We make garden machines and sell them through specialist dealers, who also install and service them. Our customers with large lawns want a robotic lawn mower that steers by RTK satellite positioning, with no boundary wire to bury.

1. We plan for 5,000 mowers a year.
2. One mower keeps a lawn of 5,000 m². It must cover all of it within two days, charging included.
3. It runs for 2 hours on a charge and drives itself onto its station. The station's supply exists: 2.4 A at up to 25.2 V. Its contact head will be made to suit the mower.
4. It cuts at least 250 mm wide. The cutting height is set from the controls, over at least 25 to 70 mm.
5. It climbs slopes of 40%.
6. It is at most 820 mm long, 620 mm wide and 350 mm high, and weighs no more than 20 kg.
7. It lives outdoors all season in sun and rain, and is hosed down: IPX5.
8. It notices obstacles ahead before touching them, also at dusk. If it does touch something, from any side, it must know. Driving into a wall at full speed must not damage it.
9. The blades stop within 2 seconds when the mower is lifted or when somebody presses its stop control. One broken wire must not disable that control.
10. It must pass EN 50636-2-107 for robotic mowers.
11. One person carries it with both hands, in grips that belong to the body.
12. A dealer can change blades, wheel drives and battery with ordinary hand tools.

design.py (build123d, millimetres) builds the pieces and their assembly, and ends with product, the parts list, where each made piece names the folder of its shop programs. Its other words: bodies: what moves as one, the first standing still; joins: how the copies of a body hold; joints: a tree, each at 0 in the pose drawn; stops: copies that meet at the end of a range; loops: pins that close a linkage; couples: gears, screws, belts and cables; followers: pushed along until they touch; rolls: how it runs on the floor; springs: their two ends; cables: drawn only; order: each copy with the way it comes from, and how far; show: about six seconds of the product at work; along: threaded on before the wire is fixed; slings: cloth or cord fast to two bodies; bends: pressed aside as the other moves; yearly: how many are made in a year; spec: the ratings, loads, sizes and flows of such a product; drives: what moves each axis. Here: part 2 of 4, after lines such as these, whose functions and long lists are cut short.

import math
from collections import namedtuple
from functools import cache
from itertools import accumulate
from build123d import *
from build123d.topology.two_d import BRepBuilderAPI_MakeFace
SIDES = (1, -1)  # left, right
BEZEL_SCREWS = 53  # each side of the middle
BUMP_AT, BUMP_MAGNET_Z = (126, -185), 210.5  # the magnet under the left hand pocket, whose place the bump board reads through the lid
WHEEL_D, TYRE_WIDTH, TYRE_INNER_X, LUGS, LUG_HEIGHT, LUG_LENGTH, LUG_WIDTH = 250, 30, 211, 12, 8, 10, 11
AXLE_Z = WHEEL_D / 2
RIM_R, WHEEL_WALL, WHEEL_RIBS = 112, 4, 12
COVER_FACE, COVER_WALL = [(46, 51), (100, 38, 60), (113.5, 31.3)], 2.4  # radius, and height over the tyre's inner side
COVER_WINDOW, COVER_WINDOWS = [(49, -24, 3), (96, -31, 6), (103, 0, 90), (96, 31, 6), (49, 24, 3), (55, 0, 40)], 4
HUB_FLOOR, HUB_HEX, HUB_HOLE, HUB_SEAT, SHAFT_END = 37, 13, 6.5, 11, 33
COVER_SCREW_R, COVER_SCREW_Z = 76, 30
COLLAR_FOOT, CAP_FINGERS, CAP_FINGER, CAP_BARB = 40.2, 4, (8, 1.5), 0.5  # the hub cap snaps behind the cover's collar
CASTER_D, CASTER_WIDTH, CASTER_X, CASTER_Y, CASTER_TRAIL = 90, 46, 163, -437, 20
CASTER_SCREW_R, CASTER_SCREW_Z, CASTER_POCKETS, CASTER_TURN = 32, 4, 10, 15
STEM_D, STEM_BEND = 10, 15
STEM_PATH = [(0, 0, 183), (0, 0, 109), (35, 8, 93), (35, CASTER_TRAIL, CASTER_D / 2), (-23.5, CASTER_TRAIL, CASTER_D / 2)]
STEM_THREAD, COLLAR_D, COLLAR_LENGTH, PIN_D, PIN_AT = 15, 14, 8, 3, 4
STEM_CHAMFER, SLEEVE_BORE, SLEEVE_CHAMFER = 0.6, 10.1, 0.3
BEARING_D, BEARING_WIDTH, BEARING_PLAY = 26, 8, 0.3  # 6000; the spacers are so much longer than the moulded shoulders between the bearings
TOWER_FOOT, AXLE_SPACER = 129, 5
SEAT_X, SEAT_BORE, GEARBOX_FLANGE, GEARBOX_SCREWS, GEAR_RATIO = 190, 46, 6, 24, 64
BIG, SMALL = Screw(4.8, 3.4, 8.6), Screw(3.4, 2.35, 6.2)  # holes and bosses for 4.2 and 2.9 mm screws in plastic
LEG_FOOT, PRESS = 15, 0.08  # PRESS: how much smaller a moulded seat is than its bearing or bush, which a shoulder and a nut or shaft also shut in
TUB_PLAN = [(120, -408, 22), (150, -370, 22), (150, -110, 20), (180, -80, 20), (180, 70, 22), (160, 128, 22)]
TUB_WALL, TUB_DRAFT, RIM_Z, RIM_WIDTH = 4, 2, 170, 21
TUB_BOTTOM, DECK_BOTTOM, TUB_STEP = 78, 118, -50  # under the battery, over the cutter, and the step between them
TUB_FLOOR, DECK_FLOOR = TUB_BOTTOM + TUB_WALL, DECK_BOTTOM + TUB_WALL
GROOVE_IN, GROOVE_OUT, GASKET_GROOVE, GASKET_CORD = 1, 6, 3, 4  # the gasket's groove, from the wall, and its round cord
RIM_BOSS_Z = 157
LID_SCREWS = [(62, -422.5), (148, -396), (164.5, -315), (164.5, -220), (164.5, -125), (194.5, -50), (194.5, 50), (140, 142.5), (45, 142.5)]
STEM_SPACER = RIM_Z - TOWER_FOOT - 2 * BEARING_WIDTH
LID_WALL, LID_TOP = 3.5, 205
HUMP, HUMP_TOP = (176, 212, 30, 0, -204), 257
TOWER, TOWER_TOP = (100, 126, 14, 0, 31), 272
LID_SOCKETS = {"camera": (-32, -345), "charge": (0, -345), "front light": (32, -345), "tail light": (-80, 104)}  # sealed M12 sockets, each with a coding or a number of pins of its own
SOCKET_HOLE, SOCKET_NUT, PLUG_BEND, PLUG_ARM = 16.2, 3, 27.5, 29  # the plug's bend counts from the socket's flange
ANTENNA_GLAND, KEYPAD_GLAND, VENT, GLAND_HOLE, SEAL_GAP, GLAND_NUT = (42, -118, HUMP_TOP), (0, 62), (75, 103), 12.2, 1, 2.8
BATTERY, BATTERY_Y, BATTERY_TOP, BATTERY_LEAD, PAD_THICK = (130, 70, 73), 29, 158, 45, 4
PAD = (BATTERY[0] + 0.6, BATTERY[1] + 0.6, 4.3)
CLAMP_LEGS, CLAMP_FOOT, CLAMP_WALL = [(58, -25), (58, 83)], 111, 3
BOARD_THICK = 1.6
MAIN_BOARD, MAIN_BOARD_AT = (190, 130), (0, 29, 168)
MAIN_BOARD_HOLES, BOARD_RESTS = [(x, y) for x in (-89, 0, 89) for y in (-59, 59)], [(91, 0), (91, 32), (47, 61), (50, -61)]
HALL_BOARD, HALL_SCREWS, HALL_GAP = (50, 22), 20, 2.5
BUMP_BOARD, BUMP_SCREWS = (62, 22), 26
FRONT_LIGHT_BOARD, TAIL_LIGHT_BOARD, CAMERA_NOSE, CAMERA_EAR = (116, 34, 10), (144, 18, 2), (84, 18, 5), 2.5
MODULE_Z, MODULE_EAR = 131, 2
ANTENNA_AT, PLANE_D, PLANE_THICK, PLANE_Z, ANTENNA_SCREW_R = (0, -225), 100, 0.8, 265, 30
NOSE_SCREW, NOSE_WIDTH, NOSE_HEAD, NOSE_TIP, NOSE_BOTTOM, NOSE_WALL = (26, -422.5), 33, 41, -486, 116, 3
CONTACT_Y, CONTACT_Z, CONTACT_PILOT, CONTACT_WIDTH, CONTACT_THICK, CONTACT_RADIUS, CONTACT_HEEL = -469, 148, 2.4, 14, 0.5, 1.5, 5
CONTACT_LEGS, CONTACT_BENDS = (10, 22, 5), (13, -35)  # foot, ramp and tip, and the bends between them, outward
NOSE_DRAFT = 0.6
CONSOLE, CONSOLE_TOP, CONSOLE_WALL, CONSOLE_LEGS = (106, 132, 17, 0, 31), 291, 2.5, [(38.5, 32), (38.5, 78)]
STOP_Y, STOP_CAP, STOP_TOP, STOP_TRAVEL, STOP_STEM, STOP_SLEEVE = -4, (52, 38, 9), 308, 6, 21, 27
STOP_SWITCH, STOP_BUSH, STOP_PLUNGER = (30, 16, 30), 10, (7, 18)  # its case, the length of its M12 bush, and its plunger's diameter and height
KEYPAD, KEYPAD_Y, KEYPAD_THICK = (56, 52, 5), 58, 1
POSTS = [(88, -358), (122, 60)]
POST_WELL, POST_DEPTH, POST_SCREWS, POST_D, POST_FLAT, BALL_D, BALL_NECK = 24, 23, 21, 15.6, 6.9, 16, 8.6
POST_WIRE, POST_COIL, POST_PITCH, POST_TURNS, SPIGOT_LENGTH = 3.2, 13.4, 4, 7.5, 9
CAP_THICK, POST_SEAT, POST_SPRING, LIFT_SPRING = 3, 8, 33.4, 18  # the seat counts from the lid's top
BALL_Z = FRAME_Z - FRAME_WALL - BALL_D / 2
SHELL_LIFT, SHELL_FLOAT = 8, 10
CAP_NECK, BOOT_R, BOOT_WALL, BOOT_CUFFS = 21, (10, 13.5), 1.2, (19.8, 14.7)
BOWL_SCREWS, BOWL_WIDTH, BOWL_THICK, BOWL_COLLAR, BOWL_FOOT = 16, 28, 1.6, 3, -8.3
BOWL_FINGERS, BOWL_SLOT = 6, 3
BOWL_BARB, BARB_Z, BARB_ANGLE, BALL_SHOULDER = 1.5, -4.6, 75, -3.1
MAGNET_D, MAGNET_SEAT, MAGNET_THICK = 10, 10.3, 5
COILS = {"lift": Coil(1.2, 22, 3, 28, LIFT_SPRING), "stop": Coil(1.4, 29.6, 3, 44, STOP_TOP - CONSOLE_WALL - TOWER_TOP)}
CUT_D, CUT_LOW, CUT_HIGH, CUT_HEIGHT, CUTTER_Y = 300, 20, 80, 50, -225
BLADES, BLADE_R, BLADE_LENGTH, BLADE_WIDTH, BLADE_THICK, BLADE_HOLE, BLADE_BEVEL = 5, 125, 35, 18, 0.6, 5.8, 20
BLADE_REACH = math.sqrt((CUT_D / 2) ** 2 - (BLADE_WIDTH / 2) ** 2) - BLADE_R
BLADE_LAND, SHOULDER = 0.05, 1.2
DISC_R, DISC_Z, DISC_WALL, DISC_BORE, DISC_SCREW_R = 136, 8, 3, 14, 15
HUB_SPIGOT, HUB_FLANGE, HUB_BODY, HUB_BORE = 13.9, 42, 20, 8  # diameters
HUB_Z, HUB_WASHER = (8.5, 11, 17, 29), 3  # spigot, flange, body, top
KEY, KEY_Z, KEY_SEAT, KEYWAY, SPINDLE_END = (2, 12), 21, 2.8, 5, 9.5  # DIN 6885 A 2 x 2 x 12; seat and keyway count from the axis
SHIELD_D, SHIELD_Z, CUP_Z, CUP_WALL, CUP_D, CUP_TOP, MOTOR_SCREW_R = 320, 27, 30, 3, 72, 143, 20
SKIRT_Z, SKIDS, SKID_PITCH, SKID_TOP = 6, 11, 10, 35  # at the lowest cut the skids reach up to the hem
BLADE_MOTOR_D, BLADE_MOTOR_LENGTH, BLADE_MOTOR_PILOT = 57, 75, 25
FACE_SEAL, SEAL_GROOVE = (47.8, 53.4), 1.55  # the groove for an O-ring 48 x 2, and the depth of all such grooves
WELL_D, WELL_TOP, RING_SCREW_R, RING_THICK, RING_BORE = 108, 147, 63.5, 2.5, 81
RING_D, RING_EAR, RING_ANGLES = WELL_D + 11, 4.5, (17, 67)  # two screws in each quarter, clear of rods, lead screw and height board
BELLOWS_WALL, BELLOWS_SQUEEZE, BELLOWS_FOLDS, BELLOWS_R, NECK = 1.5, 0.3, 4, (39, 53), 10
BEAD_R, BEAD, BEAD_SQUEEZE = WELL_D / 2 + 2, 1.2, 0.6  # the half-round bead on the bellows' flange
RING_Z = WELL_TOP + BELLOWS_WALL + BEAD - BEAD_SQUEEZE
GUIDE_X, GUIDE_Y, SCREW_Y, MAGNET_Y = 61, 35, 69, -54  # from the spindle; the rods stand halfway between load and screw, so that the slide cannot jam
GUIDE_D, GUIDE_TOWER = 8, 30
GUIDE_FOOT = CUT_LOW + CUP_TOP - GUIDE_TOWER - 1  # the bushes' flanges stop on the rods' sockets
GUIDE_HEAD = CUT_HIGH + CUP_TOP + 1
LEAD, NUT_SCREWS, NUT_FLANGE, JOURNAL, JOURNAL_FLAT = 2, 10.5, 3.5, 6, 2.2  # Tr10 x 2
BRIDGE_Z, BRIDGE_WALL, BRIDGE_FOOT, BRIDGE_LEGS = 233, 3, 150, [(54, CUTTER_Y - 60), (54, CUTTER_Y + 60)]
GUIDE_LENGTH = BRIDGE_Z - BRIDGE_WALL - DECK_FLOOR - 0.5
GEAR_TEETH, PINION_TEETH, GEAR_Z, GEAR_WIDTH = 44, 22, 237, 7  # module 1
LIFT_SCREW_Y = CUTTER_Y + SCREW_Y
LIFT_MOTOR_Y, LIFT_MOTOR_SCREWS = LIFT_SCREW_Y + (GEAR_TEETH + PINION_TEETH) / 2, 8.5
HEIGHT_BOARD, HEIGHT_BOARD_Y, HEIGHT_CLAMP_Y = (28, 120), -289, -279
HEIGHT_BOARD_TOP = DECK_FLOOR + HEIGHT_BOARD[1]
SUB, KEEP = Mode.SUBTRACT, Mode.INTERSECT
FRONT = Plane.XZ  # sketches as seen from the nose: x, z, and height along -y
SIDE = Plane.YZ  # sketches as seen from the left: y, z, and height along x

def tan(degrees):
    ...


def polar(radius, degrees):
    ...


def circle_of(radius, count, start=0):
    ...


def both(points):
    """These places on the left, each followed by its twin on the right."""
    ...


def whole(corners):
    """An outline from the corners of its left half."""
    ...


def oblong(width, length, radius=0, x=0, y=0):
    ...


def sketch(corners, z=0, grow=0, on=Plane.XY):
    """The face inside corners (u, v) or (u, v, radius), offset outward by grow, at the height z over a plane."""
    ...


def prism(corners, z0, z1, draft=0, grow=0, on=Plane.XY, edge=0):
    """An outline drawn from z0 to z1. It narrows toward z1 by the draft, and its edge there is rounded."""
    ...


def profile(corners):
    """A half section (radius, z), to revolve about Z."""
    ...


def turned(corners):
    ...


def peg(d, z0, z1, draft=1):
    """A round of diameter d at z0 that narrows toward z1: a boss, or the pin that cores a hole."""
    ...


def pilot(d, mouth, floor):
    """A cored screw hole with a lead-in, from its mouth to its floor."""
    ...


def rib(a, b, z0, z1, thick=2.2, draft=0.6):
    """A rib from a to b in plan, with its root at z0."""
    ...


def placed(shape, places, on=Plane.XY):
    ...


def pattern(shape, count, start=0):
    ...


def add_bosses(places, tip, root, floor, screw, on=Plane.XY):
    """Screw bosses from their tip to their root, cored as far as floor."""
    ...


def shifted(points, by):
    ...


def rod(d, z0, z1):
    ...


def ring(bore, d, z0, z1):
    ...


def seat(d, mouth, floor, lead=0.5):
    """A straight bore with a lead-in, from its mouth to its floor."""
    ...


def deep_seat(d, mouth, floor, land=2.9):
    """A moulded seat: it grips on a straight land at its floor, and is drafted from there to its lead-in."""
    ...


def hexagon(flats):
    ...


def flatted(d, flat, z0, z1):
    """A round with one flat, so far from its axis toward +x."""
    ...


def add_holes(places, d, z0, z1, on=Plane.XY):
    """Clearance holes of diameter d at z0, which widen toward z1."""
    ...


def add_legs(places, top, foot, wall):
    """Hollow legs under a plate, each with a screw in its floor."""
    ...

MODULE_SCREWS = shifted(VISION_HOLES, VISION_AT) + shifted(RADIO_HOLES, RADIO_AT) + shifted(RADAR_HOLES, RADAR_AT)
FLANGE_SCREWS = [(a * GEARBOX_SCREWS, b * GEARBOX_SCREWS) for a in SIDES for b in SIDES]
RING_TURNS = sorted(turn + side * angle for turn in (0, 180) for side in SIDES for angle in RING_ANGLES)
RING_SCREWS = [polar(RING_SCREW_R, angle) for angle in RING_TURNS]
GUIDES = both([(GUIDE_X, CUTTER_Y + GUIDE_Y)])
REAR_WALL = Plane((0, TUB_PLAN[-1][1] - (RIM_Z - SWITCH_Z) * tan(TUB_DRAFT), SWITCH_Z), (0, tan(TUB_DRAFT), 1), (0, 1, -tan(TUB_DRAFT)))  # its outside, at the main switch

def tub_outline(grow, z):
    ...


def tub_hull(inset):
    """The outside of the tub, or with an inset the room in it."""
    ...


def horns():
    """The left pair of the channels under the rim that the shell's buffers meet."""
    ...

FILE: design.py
@cache
def tub_body():
    """The tub as its two mould halves form it."""
    cutter = Pos(0, CUTTER_Y)
    with BuildPart() as tub:
        add(tub_hull(0))
        add([prism(whole(TUB_PLAN), RIM_Z, RIM_Z - 3.8, 2, RIM_WIDTH), prism(whole(TUB_PLAN), RIM_Z - 3.8, RIM_Z - 6.3, 40, 9)])  # the rim, and the bead under its groove
        for side in SIDES:  # the casters' towers, on ribbed ears
            add(prism([(side * x, y, r) for x, y, r in ((108, -420, 0), (CASTER_X + 17, CASTER_Y - 22, 15), (CASTER_X + 21, CASTER_Y + 9, 15), (165, -362, 0))], RIM_Z, RIM_Z - 3.8, 2))
            add(Pos(side * CASTER_X, CASTER_Y) * peg(BEARING_D + 6, TOWER_FOOT, RIM_Z, -0.6))
            add([rib((side * x, y), (side * CASTER_X, CASTER_Y), RIM_Z - 1, TOWER_FOOT + 3, 3.4) for x, y in ((108, -404), (137, -375))])
        add([copy for horn in horns() for copy in (horn, horn.mirror(Plane.YZ))])
        add(placed(peg(BIG.boss, RIM_BOSS_Z, RIM_Z - 1, -1), both(LID_SCREWS + [NOSE_SCREW])))
        add(tub_hull(TUB_WALL), mode=SUB)
        add(prism(whole(TUB_PLAN), RIM_Z, RIM_Z - GASKET_GROOVE, 1, GROOVE_OUT) - prism(whole(TUB_PLAN), RIM_Z, RIM_Z - GASKET_GROOVE, -1, GROOVE_IN), mode=SUB)
        add(placed(pilot(BIG.pilot, RIM_Z, RIM_BOSS_Z), both(LID_SCREWS)) + placed(pilot(BIG.pilot, RIM_BOSS_Z, RIM_Z - 1.5), both([NOSE_SCREW])), mode=SUB)
        bores = [deep_seat(BEARING_D - PRESS, RIM_Z, RIM_Z - BEARING_WIDTH - BEARING_PLAY), deep_seat(BEARING_D - PRESS, TOWER_FOOT, TOWER_FOOT + BEARING_WIDTH), peg(BEARING_D - 2, RIM_Z, TOWER_FOOT, 0.6)]  # for 6000 bearings
        add([Pos(x, y) * bore for x, y in both([(CASTER_X, CASTER_Y)]) for bore in bores], mode=SUB)
        # ribs on the deck and in the battery's well
        for y in (-305, -145, -122):
            add(rib((-146, y), (146, y), DECK_FLOOR - 1, DECK_FLOOR + 8, 2.8))
        for x, _ in both([(80, 0)]):
            add([rib((x, -403), (x, -58), DECK_FLOOR - 1, DECK_FLOOR + 7, 2.8), rib((x, -42), (x, 123), TUB_FLOOR - 1, TUB_FLOOR + 12, 2.8)])
        cradle = oblong(*BATTERY[:2], 4, 0, BATTERY_Y)
        add(prism(cradle, TUB_FLOOR - 1, TUB_FLOOR + 18, 0.6, 3.3) - prism(cradle, TUB_FLOOR - 1, TUB_FLOOR + 18, -0.6, 0.5))
        # the cutter's well, on whose rim the bellows is clamped
        add(cutter * peg(WELL_D + 2 * TUB_WALL + 0.4, DECK_BOTTOM + 1, WELL_TOP, 0.6))
        add(cutter * peg(WELL_D, WELL_TOP, DECK_BOTTOM, -0.6), mode=SUB)
        add_bosses(shifted(RING_SCREWS, (0, CUTTER_Y)), RING_Z, DECK_FLOOR - 1, RING_Z - 9, SMALL)
        add(placed(peg(4, DECK_BOTTOM, RING_Z - 12), shifted(RING_SCREWS, (0, CUTTER_Y))), mode=SUB)
        add(placed(peg(14, GUIDE_FOOT, DECK_FLOOR - 1, -1), GUIDES + [(0, LIFT_SCREW_Y)]))
        add(placed(seat(GUIDE_D + 0.1, GUIDE_FOOT, DECK_FLOOR), GUIDES), mode=SUB)
        add([Pos(0, LIFT_SCREW_Y) * bore for bore in (seat(JOURNAL + 2 - PRESS, GUIDE_FOOT, GUIDE_FOOT - 6), peg(JOURNAL + 1.6, GUIDE_FOOT, DECK_FLOOR))], mode=SUB)
        slot = oblong(HEIGHT_BOARD[0], BOARD_THICK, 0, 0, HEIGHT_BOARD_Y - BOARD_THICK / 2)
        add(prism(slot, DECK_FLOOR - 1, DECK_FLOOR + 7, 1, 2.4) - prism(slot, DECK_FLOOR - 1, DECK_FLOOR + 7, -1, 0.12))
        add_bosses(both(BRIDGE_LEGS), BRIDGE_FOOT, DECK_FLOOR - 1, DECK_FLOOR, BIG)
        add_bosses(both(CLAMP_LEGS), CLAMP_FOOT, TUB_FLOOR - 1, TUB_FLOOR, BIG)
        add_bosses(MODULE_SCREWS, MODULE_Z, DECK_FLOOR - 1, DECK_FLOOR, SMALL)
    return tub.part


def axle(side, x=SEAT_X):
    """On the rear axle, so far from the middle, with z pointing outward and y up."""
    return Plane((side * x, 0, AXLE_Z), (0, side, 0), (side, 0, 0))


@cache
def make_tub():
    with BuildPart() as tub:
        add(tub_body())
        for side in SIDES:  # the gear motors' seats, which slides form
            on = axle(side)
            add(on.location * peg(SEAT_BORE + 8.4, 0, -14, -1))
            add_bosses(FLANGE_SCREWS, 0, -14, -11.5, BIG, on)
            add([on.location * rib((x * 0.76, y * 0.76), (x * 0.9, y * 0.9), -14, -0.5, 2.8) for x, y in FLANGE_SCREWS])
            add([on.location * seat(SEAT_BORE + 0.2, 0, -3), on.location * peg(SEAT_BORE + 0.2, -3, -20, 0.6)], mode=SUB)
        add(REAR_WALL.location * rod(GLAND_HOLE, -TUB_WALL - 1, 1), mode=SUB)  # for the main switch's M12 bush
    return tub.part


def make_rim_gasket():
    """An endless round cord of soft silicone, 30 Shore A, which the lid's flange squeezes without bowing between its screws."""
    path = tub_outline((GROOVE_IN + GROOVE_OUT) / 2, GASKET_CORD / 2).outer_wire()
    with BuildPart() as gasket:
        with BuildSketch(Plane(path @ 0, x_dir=(0, 0, 1), z_dir=path % 0)):
            Circle(GASKET_CORD / 2)
            split(bisect_by=Plane.YZ)
        sweep(path=path)
        mirror(about=Plane.XY.offset(GASKET_CORD / 2))
    return gasket.part


HALL_Z = LID_TOP - POST_DEPTH - 3 - HALL_GAP  # the upper side of the posts' Hall boards
BUMP_BOARD_Z = LID_TOP - LID_WALL - HALL_GAP
BUMP_BOARD_SCREWS = shifted([(0, side * BUMP_SCREWS) for side in SIDES], BUMP_AT)
CAP_SCREWS = [(x + side * POST_SCREWS, y) for x, y in both(POSTS) for side in SIDES]
POST_HALL_SCREWS = [(x, y + side * HALL_SCREWS) for x, y in both(POSTS) for side in SIDES]
ANTENNA_SCREWS = shifted(circle_of(ANTENNA_SCREW_R, 3, 90), ANTENNA_AT)


def make_lid():
    plan, under, lip = whole(TUB_PLAN), LID_TOP - LID_WALL, -TUB_WALL - 0.4
    with BuildPart() as lid:
        add([prism(plan, RIM_Z, RIM_Z + LID_WALL, 2, RIM_WIDTH), prism(plan, RIM_Z, LID_TOP, 2, lip, edge=7), prism(plan, RIM_Z, RIM_Z - 4, 12, lip)])
        add([prism(oblong(*outline), under, top, 2, edge=edge) for outline, top, edge in ((HUMP, HUMP_TOP, 7), (TOWER, TOWER_TOP, 4))])
        add(prism(plan, RIM_Z - 4, under, 2, lip - LID_WALL + 0.1, edge=7 - LID_WALL), mode=SUB)
        for y in (-325, -75):
            add(rib((-143, y), (143, y), under + 1, under - 10, 2.6))
        add([prism(oblong(*outline), under - 1, top - LID_WALL, 2, -LID_WALL, edge=edge) for outline, top, edge in ((HUMP, HUMP_TOP, 3.5), (TOWER, TOWER_TOP, 1))], mode=SUB)
        add_holes(both(LID_SCREWS), BIG.clear, RIM_Z, RIM_Z + LID_WALL)
        # the posts' wells
        add(placed(peg(POST_WELL + 6, LID_TOP - POST_DEPTH - 3, under + 1, -1), both(POSTS)))
        add(placed(peg(POST_WELL, LID_TOP - POST_DEPTH, LID_TOP, -0.6), both(POSTS)), mode=SUB)
        add(placed(peg(SMALL.boss, LID_TOP - 10, under + 1, -1), CAP_SCREWS))
        add(placed(pilot(SMALL.pilot, LID_TOP, LID_TOP - 8), CAP_SCREWS), mode=SUB)
        add_bosses(POST_HALL_SCREWS, HALL_Z, under + 1, under, SMALL)
        add(placed(peg(SMALL.boss, LID_TOP - 1, BUMP_BOARD_Z + 11), BUMP_BOARD_SCREWS))
        add_bosses(BUMP_BOARD_SCREWS, BUMP_BOARD_Z, under + 1, BUMP_BOARD_Z + 9, SMALL)
        # on the hump and the tower
        add_bosses(ANTENNA_SCREWS, PLANE_Z, HUMP_TOP - 1, HUMP_TOP - 0.5, SMALL)
        add(Pos(0, STOP_Y) * peg(STOP_STEM + 5, TOWER_TOP - 1, TOWER_TOP + STOP_SLEEVE))
        add(Pos(0, STOP_Y) * peg(STOP_STEM + 0.3, TOWER_TOP, TOWER_TOP + STOP_SLEEVE, -0.6), mode=SUB)
        add(prism(oblong(3, 8, 0, 0, STOP_Y + STOP_STEM / 2 + 2), TOWER_TOP, TOWER_TOP + STOP_SLEEVE, -0.6), mode=SUB)  # drains the stop button's sleeve
        add(placed(peg(BIG.boss, TOWER_TOP - 14, TOWER_TOP - 1, -1), both(CONSOLE_LEGS)))
        add(placed(pilot(BIG.pilot, TOWER_TOP, TOWER_TOP - 11.5), both(CONSOLE_LEGS)), mode=SUB)
        add(placed(peg(GLAND_HOLE, -LID_WALL, 0, -0.6), [ANTENNA_GLAND, (*VENT, LID_TOP), (0, STOP_Y, TOWER_TOP)]), mode=SUB)  # for M12 threads
        add(placed(peg(SOCKET_HOLE, -LID_WALL, 0, -0.6), [*((*at, LID_TOP) for at in LID_SOCKETS.values()), (*KEYPAD_GLAND, TOWER_TOP)]), mode=SUB)  # for M16 threads
    return lid.part


def make_battery_clamp():
    """Holds the battery down and carries the main board. Its underside lies on z = 0, over the middle of the battery."""
    plan, legs = oblong(MAIN_BOARD[0] + 6, MAIN_BOARD[1] + 6, 8), shifted(both(CLAMP_LEGS), (0, -BATTERY_Y))
    with BuildPart() as clamp:
        add(prism(plan, CLAMP_WALL, -8, -1.5))
        add(prism(plan, -8, 0, 1.5, -2.2), mode=SUB)
        add([rib((-96, y), (96, y), CLAMP_WALL - 1, CLAMP_WALL + 3.5) for y in (-38, -13, 13, 38)])
        add([rib((x, -38), (x, 38), CLAMP_WALL - 1, CLAMP_WALL + 3) for x in (-72, -36, 0, 36, 72)])
        add_legs(legs, CLAMP_WALL, CLAMP_FOOT - BATTERY_TOP, CLAMP_WALL)
        add(placed(peg(4, MAIN_BOARD_AT[2] - BATTERY_TOP, CLAMP_WALL - 1, -1), both(BOARD_RESTS)))
        add_bosses(MAIN_BOARD_HOLES, MAIN_BOARD_AT[2] - BATTERY_TOP, CLAMP_WALL - 1, 0, SMALL)
    return clamp.part


def make_battery_pad():
    with BuildPart() as pad:
        extrude(sketch(oblong(*PAD)), PAD_THICK, (0, 0, 1))
    return pad.part


def contact_seat(side):
    """On the nose's flank under a contact's screw, in the nose's frame: x points to the tail, z outward."""
    drop = RIM_BOSS_Z - CONTACT_Z
    return Plane((side * (NOSE_WIDTH / 2 - drop * tan(NOSE_DRAFT)), CONTACT_Y - NOSE_SCREW[1], -drop), (0, 1, 0), (side, 0, -tan(NOSE_DRAFT)))


CONTACT_GRIP = 7.5


def contact_nose_blank():
    """The nose as moulded. Its head leads the station's fork past the contacts' screws onto their ramps, and keeps it from bending them flat."""
    x, y = NOSE_SCREW
    neck = CONTACT_Y - y - CONTACT_HEEL - 0.2  # the contacts' square heels stop against this shoulder, so that they cannot turn
    plan = whole([(NOSE_WIDTH / 2, 9, 4), (NOSE_WIDTH / 2, neck), (NOSE_HEAD / 2, neck), (NOSE_HEAD / 2, NOSE_TIP - y, 8)])
    with BuildPart() as nose:
        add([prism(plan, 0, NOSE_BOTTOM - RIM_BOSS_Z, NOSE_DRAFT), prism(oblong(2 * x + 14, 14, 6), 0, -NOSE_WALL, 2)])
        add(prism(plan, -NOSE_WALL, NOSE_BOTTOM - RIM_BOSS_Z, -NOSE_DRAFT, -NOSE_WALL), mode=SUB)
        add([rib((side * (NOSE_WIDTH / 2 - CONTACT_GRIP), CONTACT_Y - y), (side * (NOSE_WIDTH / 2 - 1), CONTACT_Y - y), -1, CONTACT_Z - RIM_BOSS_Z - 3.5, 5.8) for side in SIDES])
        add_holes(both([(x, 0)]), BIG.clear, -NOSE_WALL, 0)
    return nose.part


def make_contact_nose():
    """The dark block behind the charging opening. Its top lies on z = 0, between its screws."""
    with BuildPart() as nose:
        add(contact_nose_blank())
        add([contact_seat(side).location * rod(CONTACT_PILOT, -CONTACT_GRIP - 1, 1) for side in SIDES], mode=SUB)
    return nose.part


def make_charging_contact():
    """A leaf along the nose's flank that rises toward the tail; the station's fork presses its crest in by 1.3 mm, with 5 N and 210 MPa. The origin lies under its screw hole."""
    with BuildPart() as contact:
        with BuildSketch(FRONT):
            with BuildLine() as path:
                end, heading = Vector(-CONTACT_HEEL, CONTACT_THICK / 2), 0
                for leg, bend in zip(CONTACT_LEGS, (*CONTACT_BENDS, 0)):
                    end = PolarLine(end, leg, heading) @ 1
                    if bend:
                        end, heading = JernArc(end, polar(1, heading), CONTACT_RADIUS + CONTACT_THICK / 2, bend) @ 1, heading + bend
            trace(path.line, CONTACT_THICK)
        extrude(amount=CONTACT_WIDTH / 2, both=True)
        add(rod(SMALL.clear, -1, 1), mode=SUB)
    return contact.part


def make_ground_plane():
    with BuildPart() as plane:
        with BuildSketch():
            Circle(PLANE_D / 2)
            with Locations(*circle_of(ANTENNA_SCREW_R, 3, 90)):
                Circle(SMALL.clear / 2, mode=SUB)
        extrude(amount=PLANE_THICK)
    return plane.part


def make_console():
    """The hood over the lid's tower. Its legs stand on z = 0."""
    plan, top = oblong(*CONSOLE), CONSOLE_TOP - TOWER_TOP
    with BuildPart() as console:
        add(prism(plan, -6, top, 2, edge=4))
        add(prism(plan, -6, top - CONSOLE_WALL, 2, -CONSOLE_WALL, edge=1.5), mode=SUB)
        add_legs(both(CONSOLE_LEGS), top, 0, CONSOLE_WALL)
        add(prism(oblong(*STOP_CAP, 0, STOP_Y), top - CONSOLE_WALL, top, 1, 0.4), mode=SUB)
        add(prism(oblong(*KEYPAD, 0, KEYPAD_Y), top - 0.6, top, -2, 0.3), mode=SUB)
        add_holes([KEYPAD_GLAND], 12, top - CONSOLE_WALL, top)
    return console.part


STOP_FLANGE = CONSOLE_TOP - CONSOLE_WALL - STOP_TOP
STOP_SWITCH_Z = TOWER_TOP - LID_WALL - SEAL_GAP  # the top of its case


def make_stop_button():
    """Its top lies on z = 0. The flange stops under the console, the stem on the lid. The pin in the stem presses the stop switch, which opens after 2 mm of the 6."""
    cap, foot, pin = oblong(*STOP_CAP), TOWER_TOP + STOP_TRAVEL - STOP_TOP, STOP_SWITCH_Z + STOP_PLUNGER[1] - STOP_TOP
    with BuildPart() as button:
        add([prism(cap, STOP_FLANGE, 0, 1, edge=4), prism(cap, STOP_FLANGE - 2, STOP_FLANGE, 2, 2.5)])
        add(prism(cap, STOP_FLANGE - 2, -CONSOLE_WALL, 1, -2.2, edge=1.5), mode=SUB)
        add(peg(STOP_STEM, foot, -1, -0.6))
        add(peg(STOP_STEM - 3.2, foot, -CONSOLE_WALL, 0.6), mode=SUB)
        add(peg(STOP_PLUNGER[0], pin, -1, -0.6))
        add(peg(STOP_PLUNGER[0] - 3.2, pin, -CONSOLE_WALL, 0.6), mode=SUB)
    return button.part


# ---------------------------------------------------------------- the shell's posts. Their heights count from the lid's top.
COIL_START = (POST_SPRING - POST_TURNS * POST_PITCH) / 2  # the middle of the wire's end, over the seat


def make_post_spring():
    """An open coil that is screwed onto a spigot at each end. Its seat is z = 0."""
    with BuildPart() as spring:
        with BuildLine() as path:
            Helix(POST_PITCH, POST_TURNS * POST_PITCH, POST_COIL / 2, (0, 0, COIL_START))
        with BuildSketch(Plane(path.line @ 0, z_dir=path.line % 0)):
            Circle(POST_WIRE / 2)
        sweep(path=path.line, is_frenet=True)
    return spring.part


@cache
def spigot():
    """Stands on z = 0, with one turn of thread between the spring's coils. The thread runs out in flats where the mould parts."""
    core, z = (POST_COIL - POST_WIRE) / 2 + 0.03, COIL_START + POST_PITCH / 2
    with BuildPart() as turn:
        sweep(profile([(core - 0.5, z - 1.25), (core + 1, z - 0.4), (core + 1, z + 0.4), (core - 0.5, z + 1.25)]), Edge.make_helix(POST_PITCH, POST_PITCH, core, (0, 0, z)), is_frenet=True)
        add(prism(oblong(2 * core - 0.2, 20), 0, 2 * SPIGOT_LENGTH), mode=KEEP)
    with BuildPart() as end:
        revolve(profile([(0, 0), (core, 0), (core, SPIGOT_LENGTH), (core - 0.6, SPIGOT_LENGTH + 0.6), (0, SPIGOT_LENGTH + 0.6)]))
        add(turn.part, rotation=(0, 0, -90))
    return end.part


def plunger_core():
    return deep_seat(MAGNET_SEAT, -POST_DEPTH, MAGNET_THICK - POST_DEPTH) + peg(MAGNET_D - 0.6, -POST_DEPTH, POST_SEAT - 3, 0.6) + peg(6, 0, POST_SEAT + SPIGOT_LENGTH - 2)


def make_plunger():
    floor, stop = -POST_DEPTH, -2 - SHELL_LIFT
    with BuildPart() as plunger:
        revolve(profile([(0, floor), (POST_WELL / 2 - 0.25, floor), (POST_WELL / 2 - 0.25, floor + 3), (9.2, floor + 3), (9.2, stop), (POST_D / 2 + 0.1, stop), (POST_D / 2 + 0.1, POST_SEAT), (0, POST_SEAT)]))
        add(Pos(0, 0, POST_SEAT) * spigot())
        add(plunger_core(), mode=SUB)
        add(pattern(prism(oblong(2, 12, 0, POST_WELL / 2), floor, floor + 3), 2, 90), mode=SUB)  # flats that let the air by
        add(pattern(prism(oblong(4, 12, 0, POST_FLAT + 2), stop, POST_SEAT), 2), mode=SUB)  # flats by which the cap keeps it from turning
    return plunger.part


def make_post_cap():
    bore = POST_D / 2 + 0.35
    with BuildPart() as cap:
        add(prism([(POST_SCREWS + 5, -6, 4), (POST_SCREWS + 5, 6, 4), (0, 24, 17), (-POST_SCREWS - 5, 6, 4), (-POST_SCREWS - 5, -6, 4), (0, -24, 17)], 0, CAP_THICK, 2))
        add([peg(POST_WELL - 0.2, 0, -2, 8), peg(CAP_NECK, CAP_THICK, POST_SEAT - 0.5)])
        add(peg(2 * bore, POST_SEAT, -2, -0.6) & prism(oblong(2 * POST_FLAT + 0.5, 2 * POST_D), POST_SEAT, -2, -0.6), mode=SUB)
        add(ring(27.8, 33.4, 0, SEAL_GROOVE), mode=SUB)  # for an O-ring 28 x 2
        add_holes(both([(POST_SCREWS, 0)]), SMALL.clear, 0, CAP_THICK)
    return cap.part


BALL_FOOT = LID_TOP + POST_SEAT + POST_SPRING - BALL_Z  # the upper end of the post's spring, from the ball's middle


def ball_top_core():
    return peg(5.6, BALL_FOOT - SPIGOT_LENGTH - 0.6, 3.5, 0.6)


def make_ball_top():
    """The ball is cut back under its middle to a shoulder, by which the bowl's barbs carry the chassis when the mower is lifted."""
    neck, rim = BALL_NECK / 2, math.sqrt((BALL_D / 2) ** 2 - BALL_SHOULDER ** 2)
    with BuildPart() as top:
        Sphere(BALL_D / 2)
        revolve(profile([(0, BALL_D), (BALL_D, BALL_D), (BALL_D, BALL_SHOULDER + (BALL_D - rim) / tan(BARB_ANGLE)), (0, BALL_SHOULDER - rim / tan(BARB_ANGLE))]), mode=KEEP)
        revolve(profile([(0, BALL_FOOT), (POST_D / 2, BALL_FOOT), (POST_D / 2, BALL_FOOT + 3), (neck, BALL_FOOT + 3.5, 1), (neck, 0), (0, 0)]))
        add(Pos(0, 0, BALL_FOOT) * Rot(180, 0, 0) * spigot())
        add(ball_top_core(), mode=SUB)
    return top.part


def make_snap_bowl():
    """Six fingers on a closed collar reach 0.8 under the shoulder of the ball, whose middle is the origin; the slots between them end round.
    It goes on with about 70 N and comes off with 180, or 110 at the worst of tolerance and friction; the chassis hangs on a rear one with 42."""
    top, bore = BALL_D / 2, BALL_D / 2 + 0.1
    with BuildPart() as bowl:
        add([prism(oblong(2 * BOWL_SCREWS + 9, BOWL_WIDTH, 9), top, top - BOWL_THICK, 2), peg(2 * (bore + BOWL_THICK), top - 1, BOWL_FOOT, 0.6)])
        revolve(profile([(0, top), (bore + 0.1, top), (bore, BARB_Z + BOWL_BARB / tan(BARB_ANGLE)), (bore - BOWL_BARB, BARB_Z), (bore - BOWL_BARB, BARB_Z - 0.3), (bore + 0.6, BOWL_FOOT), (0, BOWL_FOOT)]), mode=SUB)
        add(pattern(prism(oblong(10, BOWL_SLOT, 0, bore), BOWL_FOOT, top - BOWL_COLLAR, 2, edge=1), BOWL_FINGERS, 180 / BOWL_FINGERS), mode=SUB)
        add_holes(both([(BOWL_SCREWS, 0)]), SMALL.clear, top - BOWL_THICK, top)
    return bowl.part


def concertina(corners, wall, radius):
    """A folded rubber wall about Z, from the corners (radius, z) of its middle."""
    with BuildPart() as part:
        with BuildSketch(FRONT):
            with BuildLine() as middle:
                FilletPolyline(*corners, radius=radius)
            trace(middle.line, wall)
        revolve()
    return part.part


def folds(radii, foot, top, count):
    return [(radii[k % 2], foot + (top - foot) * k / (2 * count)) for k in range(1, 2 * count)]


BOOT_TOP = POST_SEAT + POST_SPRING + 3


def make_post_boot():
    """Its cuffs are stretched by a twentieth over the cap's neck and the ball top's flange."""
    low, high = ((bore + BOOT_WALL) / 2 for bore in BOOT_CUFFS)
    return concertina([(low, CAP_THICK), (low, POST_SEAT), *folds(BOOT_R, POST_SEAT, BOOT_TOP - 5, 4), (high, BOOT_TOP - 3), (high, BOOT_TOP)], BOOT_WALL, 0.9)


def coil(kind):
    spring = COILS[kind]
    with BuildPart() as tube:
        add(ring(spring.outer - 2 * spring.wire, spring.outer, 0, spring.fitted))
    return tube.part


def make_lift_spring():
    return coil("lift")


def make_stop_spring():
    return coil("stop")


# ---------------------------------------------------------------- wheels. Their z counts outward from the tyre's inner side.
COVER_SCREWS = circle_of(COVER_SCREW_R, COVER_WINDOWS, 180 / COVER_WINDOWS)
LUG_ROWS = ((1, 0), (-1, 180 / LUGS))  # toward which side each row lies, and the angle of its first lug


def under_cover(depth):
    return [(r, z - depth, *radius) for r, z, *radius in COVER_FACE[:2]]


@cache
def make_drive_wheel():
    middle, gap = TYRE_WIDTH / 2, COVER_WALL + 0.3
    (bore, brow), bend = under_cover(gap)
    inside = RIM_R - WHEEL_WALL
    hollow = turned([(11, HUB_SEAT), (11.4, SHAFT_END), (bore + 5.4, SHAFT_END), (bore + 5.8, brow - WHEEL_WALL - 1.5), (bend[0] - 1, bend[1] - WHEEL_WALL, 56), (inside - 0.2, TYRE_WIDTH - 3.2),
                     (inside + 0.3, -1), (0, -1), (0, HUB_SEAT)])
    with BuildPart() as wheel:
        revolve(profile([(0, 0), (RIM_R - 0.3, 0), (RIM_R, middle), (RIM_R - 0.3, TYRE_WIDTH), (RIM_R - 3, TYRE_WIDTH), (bend[0] - 0.5, bend[1], 60), (bore + 2.8, brow - 0.8), (bore + 2.4, HUB_FLOOR), (0, HUB_FLOOR)]))
        add(hollow, mode=SUB)
        ribs = pattern(rib((10, 0), (inside + 2, 0), brow, 1, 3.4), WHEEL_RIBS)
        reach = turned([(10, HUB_SEAT + 1), (24, HUB_SEAT + 1), (60, 2), (inside + 3, 2), (inside + 3, TYRE_WIDTH - 2), (bend[0] - 1, bend[1] - 2), (bore + 4.8, brow - 3.2), (bore + 3.8, HUB_FLOOR - 2), (10, HUB_FLOOR - 2)])
        add([one & reach for one in ribs])
        for way, start in LUG_ROWS:  # teeth that key the tyre's lugs
            add(pattern(prism(oblong(9, 4, 0, RIM_R + 2), middle, middle + way * (middle - 4), 1), LUGS, start))
        add([dimple & reach for dimple in placed(peg(BIG.boss + 7, COVER_SCREW_Z - 3, brow, -2), COVER_SCREWS)])
        add(placed(peg(BIG.boss + 1, COVER_SCREW_Z, brow, -2), COVER_SCREWS), mode=SUB)
        add_holes(COVER_SCREWS, BIG.clear, COVER_SCREW_Z - 3, COVER_SCREW_Z)
        add([prism(hexagon(HUB_HEX + 0.1), SHAFT_END, HUB_SEAT, -0.5), prism(hexagon(HUB_HEX + 1.5), HUB_SEAT, HUB_SEAT + 0.8, 45)], mode=SUB)
        add(rod(HUB_HOLE, SHAFT_END, HUB_FLOOR), mode=SUB)
    return wheel.part


def tread():
    """The outside of the tyre: a band with two staggered rows of lugs."""
    middle, tip = TYRE_WIDTH / 2, math.sqrt(AXLE_Z ** 2 - (LUG_LENGTH / 2) ** 2)
    root = AXLE_Z - LUG_HEIGHT
    with BuildPart() as band:
        revolve(profile([(RIM_R - 2, 0), (root - 0.3, 0), (root, middle), (root - 0.3, TYRE_WIDTH), (RIM_R - 2, TYRE_WIDTH)]))
        for way, start in LUG_ROWS:
            lug = prism([(root - 2, -LUG_LENGTH / 2 - 1.5), (AXLE_Z + 1, -LUG_LENGTH / 2 + 0.2), (AXLE_Z + 1, LUG_LENGTH / 2 - 0.2), (root - 2, LUG_LENGTH / 2 + 1.5)], middle, middle + way * middle, 1)
            flank = turned([(root - 3, middle), (root, middle), (AXLE_Z, middle + way * (middle - LUG_WIDTH)), (AXLE_Z - 0.2, middle + way * middle), (root - 3, middle + way * middle)])
            add(pattern(lug & flank.rotate(Axis.Z, 180), LUGS, start))
    return band.part


def make_tyre():
    with BuildPart() as tyre:
        add(tread())
        add(make_drive_wheel(), mode=SUB)
    return tyre.part


def make_wheel_cover():
    edge, (bore, brow) = COVER_FACE[-1], COVER_FACE[0]
    (_, under), bend = under_cover(COVER_WALL)
    with BuildPart() as cover:
        revolve(profile([(bore + 1.9, under - 0.45), (bore + 1.7, COLLAR_FOOT), (bore - 0.15, COLLAR_FOOT), *COVER_FACE, (edge[0], TYRE_WIDTH + 0.1), (RIM_R - 1.8, TYRE_WIDTH + 0.1), (bend[0] - 0.5, bend[1] + 0.1, 60)]))
        add(pattern(prism(COVER_WINDOW, TYRE_WIDTH, brow + 1, -2, -0.5), COVER_WINDOWS), mode=SUB)
        add_bosses(COVER_SCREWS, COVER_SCREW_Z, bend[1] + 7, bend[1] + 5.4, BIG)
        add(Rot(0, 0, 45) * prism(oblong(5, 7, 0, bore), TYRE_WIDTH, brow + 1, -1), mode=SUB)  # a notch to lever the hub cap off
    return cover.part


def make_hub_cap():
    """Four fingers stand on the wheel's hub, and their tips snap behind the cover's collar: on with about 40 N, off with 80."""
    (bore, brow), (width, thick) = COVER_FACE[0], CAP_FINGER
    skirt, root, crest = bore - 0.25, brow - 2.4, COLLAR_FOOT - CAP_BARB
    gap = prism([(width / 2, width / 2), (2 * bore, width / 2), (2 * bore, 2 * bore), (width / 2, 2 * bore)], root, HUB_FLOOR, -3)
    with BuildPart() as cap:
        revolve(profile([(0, brow + 2.4), (bore - 20, brow + 2.4, 120), (bore - 4, brow + 1.2), (bore - 3.6, brow + 0.4), (skirt - 0.1, brow + 0.2), (skirt + 0.05, COLLAR_FOOT), (skirt + 0.1 + CAP_BARB, crest - 0.05),
                         (skirt - 0.3, HUB_FLOOR), (skirt - thick + 0.1, HUB_FLOOR), (skirt - thick - 0.1, brow - 1.8), (bore - 20, brow + 0.1, 120), (0, brow + 0.1)]))
        add(pattern(gap, CAP_FINGERS, 45), mode=SUB)
    return cap.part


def make_caster_half():
    """Two of these, screwed face to face on z = 0, make a caster's wheel."""
    tread, side, web, hub = CASTER_D / 2, CASTER_WIDTH / 2, (AXLE_SPACER - BEARING_PLAY) / 2, BEARING_D / 2 + 2.8
    pilots, holes = circle_of(CASTER_SCREW_R, 2, 90), circle_of(CASTER_SCREW_R, 2)
    with BuildPart() as half:
        revolve(profile([(0, 0), (tread, 0), (tread - 0.9, side, 6), (26, side), (25, side - 1), (0, side - 1)]))
        revolve(profile([(hub, 0), (tread - 3.8, 0), (tread - 4.6, side - 3.4, 3), (hub + 2, side - 3.8, 1), (hub + 0.2, web + BEARING_WIDTH)]), mode=SUB)
        add(pattern(rib((hub - 0.8, 0), (tread - 3, 0), side - 2, 2, 2.4), 4, 45))
        add(placed(peg(11.5, 0, side - 2, -1), holes))
        add_bosses(pilots, -1.5, side - 2, side - 3.4, SMALL)
        add([place * bore for place in (Pos(*p) for p in holes) for bore in (seat(SMALL.boss + 0.2, 0, 1.5, 0.3), rod(SMALL.clear, 0, CASTER_SCREW_Z), peg(6.6, CASTER_SCREW_Z, side, -1.5))], mode=SUB)
        add([peg(BEARING_D - 3, web, 0), deep_seat(BEARING_D - PRESS, web + BEARING_WIDTH + 0.5, web), peg(BEARING_D + 1.3, web + BEARING_WIDTH + 0.5, side, -6)], mode=SUB)  # for a 6000 bearing
        add(pattern(prism([(tread - 1.6, -5), (tread + 3, -6), (tread + 3, 6), (tread - 1.6, 5)], 6, side, -1.5), CASTER_POCKETS), mode=SUB)
    return half.part


STEM_PINS = [Plane((0, 0, TOWER_FOOT - PIN_AT), (0, 1, 0), (1, 0, 0)), Plane((AXLE_SPACER / 2 + BEARING_WIDTH + PIN_AT, CASTER_TRAIL, CASTER_D / 2), (1, 0, 0), (0, 0, 1))]


def make_caster_stem():
    """The swivel axis is z, and the ground z = 0. Both ends are threaded M10"""
    with BuildPart() as stem:
        with BuildLine() as path:
            FilletPolyline(*STEM_PATH, radius=STEM_BEND)
        with BuildSketch(Plane.XY.offset(STEM_PATH[0][2])):
            Circle(STEM_D / 2)
        sweep(path=path.line)
        chamfer(stem.faces().filter_by(GeomType.PLANE).edges(), STEM_CHAMFER)
        add([pin.location * rod(PIN_D, -STEM_D, STEM_D) for pin in STEM_PINS], mode=SUB)
    return stem.part


def sleeve(length):
    with BuildPart() as part:
        add(ring(SLEEVE_BORE, COLLAR_D, 0, length))
        chamfer(part.edges().filter_by(GeomType.CIRCLE), SLEEVE_CHAMFER)
    return part.part


def make_stem_collar():
    """Pinned to the stem; an inner ring bears on it. The lock nut is drawn up with 3 N m, which the pin bears"""
    with BuildPart() as collar:
        add(sleeve(COLLAR_LENGTH))
        add(Plane((0, 0, PIN_AT), z_dir=(1, 0, 0)).location * rod(PIN_D, -COLLAR_D, COLLAR_D), mode=SUB)
    return collar.part


def make_stem_spacer():
    return sleeve(STEM_SPACER)


def make_axle_spacer():
    return sleeve(AXLE_SPACER)


# ---------------------------------------------------------------- the cutting unit
MOTOR_SCREWS, DISC_SCREWS, BLADE_PIVOTS = circle_of(MOTOR_SCREW_R, 4, 45), circle_of(DISC_SCREW_R, 3, 60), circle_of(BLADE_R, BLADES)

def make_blade():
    """The pivot is the origin. Both long edges are ground, so that the disc may turn either way."""
    bevel = (BLADE_THICK - BLADE_LAND) / tan(BLADE_BEVEL)
    with BuildPart() as blade:
        section = [(BLADE_WIDTH / 2, 0), (BLADE_WIDTH / 2, BLADE_LAND), (BLADE_WIDTH / 2 - bevel, BLADE_THICK)]
        add(prism(whole(section), BLADE_REACH - BLADE_LENGTH, BLADE_REACH, on=SIDE))
        add(rod(BLADE_HOLE, 0, BLADE_THICK), mode=SUB)
    return blade.part


def make_blade_disc():
    top = DISC_Z + DISC_WALL
    with BuildPart() as disc:
        revolve(profile([(DISC_BORE / 2, DISC_Z), (DISC_R - 3.2, DISC_Z, 1), (DISC_R - 2.8, 3), (DISC_R, 3), (DISC_R - 0.3, top, 3), (DISC_BORE / 2, top)]))
        add(pattern(rib((31, 0), (BLADE_R - 2, 0), top - 1, top + 5, 2.4), 2 * BLADES))
        add(turned([(30, top), (32.6, top), (32.4, SHIELD_Z - 7.8), (30.2, SHIELD_Z - 7.8)]))  # with the shield's lip, a labyrinth
        add(placed(peg(11, SHOULDER, top, -1), BLADE_PIVOTS))
        add(placed(seat(5, SHOULDER, SHOULDER + 8.5, 0.2), BLADE_PIVOTS), mode=SUB)  # for M4 inserts
        add_holes(DISC_SCREWS, 4.5, DISC_Z, top)
    return disc.part


def make_blade_hub():
    """A key drives it, and an end screw draws it against the collar of the motor's shaft."""
    spigot, flange, body, top = HUB_Z
    with BuildPart() as hub:
        revolve(profile([(HUB_BORE / 2, spigot), (HUB_SPIGOT / 2 - 0.4, spigot), (HUB_SPIGOT / 2, spigot + 0.4), (HUB_SPIGOT / 2, flange), (HUB_FLANGE / 2, flange), (HUB_FLANGE / 2, body), (HUB_BODY / 2, body, 1),
                         (HUB_BODY / 2, top - 0.5), (HUB_BODY / 2 - 0.5, top), (HUB_BORE / 2 + 0.5, top), (HUB_BORE / 2, top - 0.5)]))
        add(placed(rod(4, flange, body), DISC_SCREWS), mode=SUB)  # M4
        add(prism(oblong(KEYWAY, KEY[0], 0, KEYWAY / 2), spigot, top), mode=SUB)
    return hub.part


def make_blade_shield():
    """The skids on its front rise at 45 degrees. They lift the mower over a root, whose push then runs through the guide bushes and hardly bends them."""
    rim, ramp = SHIELD_D / 2, SKID_TOP - 2 - SKIRT_Z
    skid = rib((rim - 12, 0), (rim + 40, 0), SKIRT_Z, SKID_TOP + 1, 3.4) & prism([(rim - 2, SKIRT_Z), (rim + 2, SKIRT_Z), (rim + 2 + ramp, SKID_TOP - 2), (rim + 1.8 + ramp, SKID_TOP), (rim - 10, SKID_TOP), (rim - 10.2, CUP_Z - 1), (rim - 2, SHIELD_Z - 1)], -5, 5, on=FRONT)
    with BuildPart() as shield:
        revolve(profile([(HUB_BODY / 2 + 1.5, SHIELD_Z), (25.4, SHIELD_Z), (25.6, 18), (27.8, 18), (28, SHIELD_Z), (rim - 3.7, SHIELD_Z, 3), (rim - 3, SKIRT_Z), (rim, SKIRT_Z), (rim - 0.8, CUP_Z, 6), (HUB_BODY / 2 + 1.4, CUP_Z)]))
        add(pattern(rib((57, 0), (rim - 8, 0), CUP_Z - 1, CUP_Z + 5, 2.4), 12, 15))
        add(turned([(55.5, CUP_Z), (58, CUP_Z), (57.9, CUP_Z + 5.5), (55.6, CUP_Z + 5.5)]))
        add([Rot(0, 0, SKID_PITCH * (k - SKIDS // 2) - 90) * skid for k in range(SKIDS)])
        add_holes(MOTOR_SCREWS, 4.5, SHIELD_Z, CUP_Z)
    return shield.part


CUP_GUIDES, BUSH_SEAT = both([(GUIDE_X, GUIDE_Y)]), GUIDE_D + 2


def motor_cup_blank():
    """The cup as moulded, with cored holes for the guide bushes."""
    under, foot, nut = CUP_TOP - CUP_WALL, CUP_TOP - GUIDE_TOWER, both([(NUT_SCREWS, SCREW_Y)])
    plan = whole([(12, MAGNET_Y - 7.6, 5), (GUIDE_X + 12, GUIDE_Y - 4, 12), (GUIDE_X + 12, GUIDE_Y + 12, 11), (38, GUIDE_Y + 12, 12), (17, SCREW_Y + 12, 6)])
    arms = [(tower, end) for tower, ends in zip(CUP_GUIDES, zip(*(both([end]) for end in ((29, -22), (0, 0), (8, CUP_D / 2), (NUT_SCREWS, SCREW_Y - 18))))) for end in ends]
    with BuildPart() as cup:
        add([peg(CUP_D, CUP_Z, CUP_TOP, -0.8), prism(plan, CUP_TOP, under, 2)])
        add([rib(a, b, under + 1, under - 5, 2.8) for a, b in (*arms, ((0, MAGNET_Y), (0, 0)), *(((x, 0), (x, y)) for x, y in nut))])
        add([rib(a, b, CUP_TOP - 1, CUP_TOP + 5.5, 2.8) for a, b in arms] + placed(peg(21, CUP_TOP - 1, CUP_TOP + 6), CUP_GUIDES))
        add(placed(peg(16.4, CUP_TOP, CUP_TOP + 6, -1), CUP_GUIDES), mode=SUB)
        add(placed(peg(15.6, foot, under + 1, -0.6), CUP_GUIDES))
        cores = [peg(BUSH_SEAT - 0.6, end, foot + GUIDE_TOWER / 2, 0.6) + peg(BUSH_SEAT + 0.6, end, end + way, 45) for end, way in ((CUP_TOP, -1), (foot, 1))]
        add([Pos(x, y) * core for x, y in CUP_GUIDES for core in cores], mode=SUB)
        add(placed(peg(SMALL.boss, under - 5.5, under + 1, -1), nut))
        add(placed(pilot(SMALL.pilot, CUP_TOP, under - 5.5), nut), mode=SUB)
        add_holes([(0, SCREW_Y)], 14.4, under, CUP_TOP)
        add(Pos(0, MAGNET_Y) * peg(MAGNET_D + 4.4, under - 5.5, under + 1, -1))
        add([Pos(0, MAGNET_Y) * bore for bore in (deep_seat(MAGNET_SEAT, CUP_TOP, CUP_TOP - MAGNET_THICK), peg(MAGNET_D - 2, under - 5.5, under))], mode=SUB)
        add(peg(CUP_D - 2 * CUP_WALL, CUP_Z + CUP_WALL, CUP_TOP + 6, -0.8), mode=SUB)
        add([seat(BLADE_MOTOR_PILOT + 0.2, CUP_Z + CUP_WALL, CUP_Z), ring(*FACE_SEAL, CUP_Z + CUP_WALL - SEAL_GROOVE, CUP_Z + CUP_WALL)], mode=SUB)  # the O-ring lies outside the pilot and the screws
        add_holes(MOTOR_SCREWS, 4.5, CUP_Z, CUP_Z + CUP_WALL)
    return cup.part


def make_motor_cup():
    """Holds the blade motor; its head plate carries the guide bushes, the lift nut and the magnet."""
    with BuildPart() as cup:
        add(motor_cup_blank())
        add(placed(rod(BUSH_SEAT, CUP_TOP - GUIDE_TOWER, CUP_TOP), CUP_GUIDES), mode=SUB)  # reamed H7, for the bushes' press fit
    return cup.part


BELLOWS_FOOT = CUT_HEIGHT + CUP_Z


def make_bellows():
    """Its neck begins on z = 0, at the cup's foot; its flange lies on the rim of the well."""
    neck, top = CUP_D / 2 + 0.1 + BELLOWS_WALL / 2, WELL_TOP - BELLOWS_FOOT + BELLOWS_WALL / 2
    crown = top + BELLOWS_WALL / 2 + BEAD
    with BuildPart() as bellows:
        add(concertina([(neck, 0), (neck, NECK), *folds(BELLOWS_R, NECK, top, BELLOWS_FOLDS), (BELLOWS_R[0] - 2, top), (WELL_D / 2 + 3.8, top)], BELLOWS_WALL, 1.1))
        revolve(profile([(BEAD_R - BEAD - 0.2, top), (BEAD_R + BEAD + 0.2, top), (BEAD_R + BEAD - 0.1, crown, 1), (BEAD_R - BEAD + 0.1, crown, 1)]))
    return bellows.part


def ring_outline():
    """A circle with a rounded ear at each screw: corners x, y, radius."""
    corners, foot = [], math.degrees(math.asin((RING_EAR + 4) / (RING_D / 2)))
    for angle, following in zip(RING_TURNS, [*RING_TURNS[1:], RING_TURNS[0] + 360]):
        tips = [Vector(RING_SCREW_R + RING_EAR, side * RING_EAR).rotate(Axis.Z, angle) for side in (-1, 1)]
        corners += [(*polar(RING_D / 2, angle - foot), 4), *((tip.X, tip.Y, 4) for tip in tips), (*polar(RING_D / 2, angle + foot), 4)]
        span = (following - angle) / 2 - foot
        corners.append((*polar(RING_D / 2 / math.cos(math.radians(span)), (angle + following) / 2), RING_D / 2 * 0.6))
    return corners


def make_bellows_ring():
    """Steel, so that it bows less than 0.1 between its screws under the bead's 2 N/mm."""
    with BuildPart() as clamp:
        extrude(sketch(ring_outline()), RING_THICK, (0, 0, 1))
        add([rod(RING_BORE, 0, RING_THICK), *placed(rod(SMALL.clear, 0, RING_THICK), RING_SCREWS)], mode=SUB)
    return clamp.part


def make_lift_bridge():
    """Stands on four hollow legs over the cup; it holds the rods, the screw, the lift motor and the height board."""
    under = BRIDGE_Z - BRIDGE_WALL
    plan = whole([(67, CUTTER_Y - 74, 12), (GUIDE_X + 12, CUTTER_Y + GUIDE_Y, 30), (64, CUTTER_Y + 73, 14), (16, LIFT_MOTOR_Y + 16, 10)])
    with BuildPart() as bridge:
        add(prism(plan, under, BRIDGE_Z + 4, 2))
        add(prism(plan, BRIDGE_Z + 4, BRIDGE_Z, 2, -2.4), mode=SUB)
        add_legs(both(BRIDGE_LEGS), BRIDGE_Z, BRIDGE_FOOT, BRIDGE_WALL)
        add(placed(peg(14, GUIDE_HEAD, under + 1, -1), GUIDES))
        add(placed(seat(GUIDE_D + 0.1, GUIDE_HEAD, under), GUIDES), mode=SUB)
        add(Pos(0, CUTTER_Y) * peg(61, under, BRIDGE_Z + 4))
        add_holes([(0, CUTTER_Y)], 56, under, BRIDGE_Z + 4)  # for the blade motor's lead
        add(Pos(0, LIFT_SCREW_Y) * peg(13, under, under + 5))
        add(Pos(0, LIFT_SCREW_Y) * seat(JOURNAL + 2 - PRESS, under, under + 5, 0.3), mode=SUB)
        add_holes([(0, LIFT_MOTOR_Y)], 7.2, under, BRIDGE_Z)
        add_holes(both([(LIFT_MOTOR_SCREWS, LIFT_MOTOR_Y)]), 3.4, under, BRIDGE_Z)
        add_bosses([(0, HEIGHT_CLAMP_Y)], HEIGHT_BOARD_TOP, under + 1, under, SMALL)
        add([prism(oblong(HEIGHT_BOARD[0] + 0.4, BOARD_THICK + 0.3, 0, 0, HEIGHT_BOARD_Y - BOARD_THICK / 2), under, BRIDGE_Z + 4, -2),
             prism(oblong(HEIGHT_BOARD[0] - 5, 22, 0, 0, HEIGHT_BOARD_Y - 8), under, BRIDGE_Z + 4, -2)], mode=SUB)
    return bridge.part


def make_board_clamp():
    """Lies on the height board's upper edge and hooks behind it; the origin is under its screw."""
    back = HEIGHT_BOARD_Y - BOARD_THICK - HEIGHT_CLAMP_Y - 0.2
    with BuildPart() as clamp:
        add(prism([(9, 5, 3), (-9, 5, 3), (-9, back - 2.2), (9, back - 2.2)], 0, 2.5, 2))
        add(prism(oblong(18, 2.2, 0, 0, back - 1.1), 0, -3, 2))
        add_holes([(0, 0)], SMALL.clear, 0, 2.5)
    return clamp.part


def spur(teeth):
    """An involute gear of module 1 and 20 degrees, with 0.15 of backlash, and a tooth on +x."""
    pitch, base = teeth / 2, teeth / 2 * math.cos(math.radians(20))
    involute = lambda r: math.degrees(math.sqrt(max(r * r / base / base - 1, 0)) - math.acos(min(base / r, 1)))
    half = lambda r: math.degrees((math.pi / 2 - 0.15) / teeth) + involute(pitch) - involute(r)
    root, foot, tip = pitch - 1.25, max(base, pitch - 1.25), pitch + 1
    radii, edges = [foot + (tip - foot) * (k / 5) ** 1.5 for k in range(6)], []
    for k in range(teeth):
        at, following = k * 360 / teeth, (k + 1) * 360 / teeth
        edges += [Edge.make_spline([Vector(polar(r, at + side * half(r))) for r in radii]) for side in SIDES]
        edges += [Edge.make_line(polar(root, at + side * half(foot)), polar(foot, at + side * half(foot))) for side in SIDES if foot > root]
        edges += [Edge.make_three_point_arc(*(polar(tip, at + side * half(tip)) for side in (-1, 0, 1))),
                  Edge.make_three_point_arc(polar(root, at + half(foot)), polar(root, (at + following) / 2), polar(root, following - half(foot)))]
    return Face(Wire(edges))


def gear(teeth, bore, flat, hub_foot):
    """A webbed gear on a shaft with a flat."""
    with BuildPart() as part:
        extrude(spur(teeth), GEAR_WIDTH, (0, 0, 1))
        add(peg(teeth - 7, 0, GEAR_WIDTH - 3), mode=SUB)
        add(peg(bore + 5, hub_foot, GEAR_WIDTH - 2, -1))
        add([flatted(bore, flat, hub_foot, GEAR_WIDTH), peg(bore + 0.8, hub_foot, hub_foot + 0.9, 45)], mode=SUB)
    return part.part


def make_lift_gear():
    return gear(GEAR_TEETH, JOURNAL + 0.1, JOURNAL_FLAT + 0.05, -1)


def make_lift_pinion():
    return gear(PINION_TEETH, 4 - PRESS, 1.5 - PRESS / 2, -3)


# ---------------------------------------------------------------- circuit boards
Board = namedtuple("Board", "outline holes window")
BOARDS = {"main": Board((*MAIN_BOARD, 3), MAIN_BOARD_HOLES, None),
          "Hall": Board((*HALL_BOARD, 2), both([(HALL_SCREWS, 0)]), None),
          "bump": Board((*BUMP_BOARD, 2), both([(BUMP_SCREWS, 0)]), None),
          "height": Board((*HEIGHT_BOARD, 1, 0, HEIGHT_BOARD[1] / 2), [], None),
          "front light": Board(FRONT_LIGHT_BOARD, both([(BEZEL_SCREWS, 0)]), (CAMERA_NOSE[0] + 1, CAMERA_NOSE[1] + 1, 5)),
          "tail light": Board(TAIL_LIGHT_BOARD, [], None)}
BOARD_HOLE = 3.2


def bare_board(kind):
    outline, holes, window = BOARDS[kind]
    with BuildPart() as board:
        extrude(sketch(oblong(*outline)), BOARD_THICK, (0, 0, 1))
        for cut in placed(rod(BOARD_HOLE, 0, BOARD_THICK), holes) + ([prism(oblong(*window), 0, BOARD_THICK)] if window else []):
            add(cut, mode=SUB)
    return board.part


def make_main_board():
    return bare_board("main")


def make_hall_board():
    return bare_board("Hall")


def make_bump_board():
    return bare_board("bump")


def make_height_board():
    return bare_board("height")


def make_front_light_board():
    return bare_board("front light")


def make_tail_light_board():
    return bare_board("tail light")


# ---------------------------------------------------------------- bought parts, to their catalogue sizes
def built(*solids, less=()):
    with BuildPart() as part:
        add(solids)
        if less:
            add(less, mode=SUB)
    return part.part


@cache
def tapping_screw(d, length):
    head, high = {4.2: (8, 3.49), 2.9: (5.5, 2.41)}[d]
    body = turned([(0, -length), (0.4, -length), (d / 2, 0.8 * d - length), (d / 2, 0), (head / 2, 0), (head / 2, 0.55 * high), (head / 3, high), (0, high)])
    return built(body, less=pattern(prism(oblong(head / 2, d / 5), high / 2, high), 4)[:2])


@cache
def machine_screw(d, length, head, high, key, domed=False):
    crown = [(head / 2, 0.3 * high), (head / 4, high)] if domed else [(head / 2, 0.9 * high), (0.45 * head, high)]
    return built(turned([(0, -length), (0.38 * d, -length), (d / 2, 0.12 * d - length), (d / 2, 0), (head / 2, 0), *crown, (0, high)]), less=[prism(hexagon(key), 0.45 * high, high)])


def blade_screw():
    return built(turned([(0, -7 - SHOULDER), (1.6, -7 - SHOULDER), (2, -6.6 - SHOULDER), (2, -SHOULDER), (2.75, -SHOULDER), (2.75, 0), (5, 0), (5, 0.8), (3, 2.4), (0, 2.4)]), less=[prism(hexagon(2.5), 0.8, 2.4)])


def lock_nut():
    return built(prism(hexagon(16), 0, 8.4), peg(15, 8.4, 11.4, 20), less=[rod(STEM_D, 0, 11.4)])


def flanged_bush(bore, length, flange):
    return built(turned([(bore / 2, 1), (flange / 2, 1), (flange / 2, 0), (bore / 2 + 1, 0), (bore / 2 + 1, 1.6 - length), (bore / 2 + 0.65, 1 - length), (bore / 2, 1 - length)]))


def ground_shaft():
    r = GUIDE_D / 2 - 0.02
    return built(turned([(0, 0), (r - 0.5, 0), (r, 0.5), (r, GUIDE_LENGTH - 0.5), (r - 0.5, GUIDE_LENGTH), (0, GUIDE_LENGTH)]))


def o_ring(bore, cord):
    return built(Solid.make_torus((bore + cord) / 2, cord / 2))


def cable_gland():
    return built(rod(12, -8, 5.5), prism(hexagon(15), 0, 3.5), turned([(0, 5.5), (8.4, 5.5), (8.4, 16), (6, 22), (0, 22)]), less=[rod(6.5, -8, 22)])
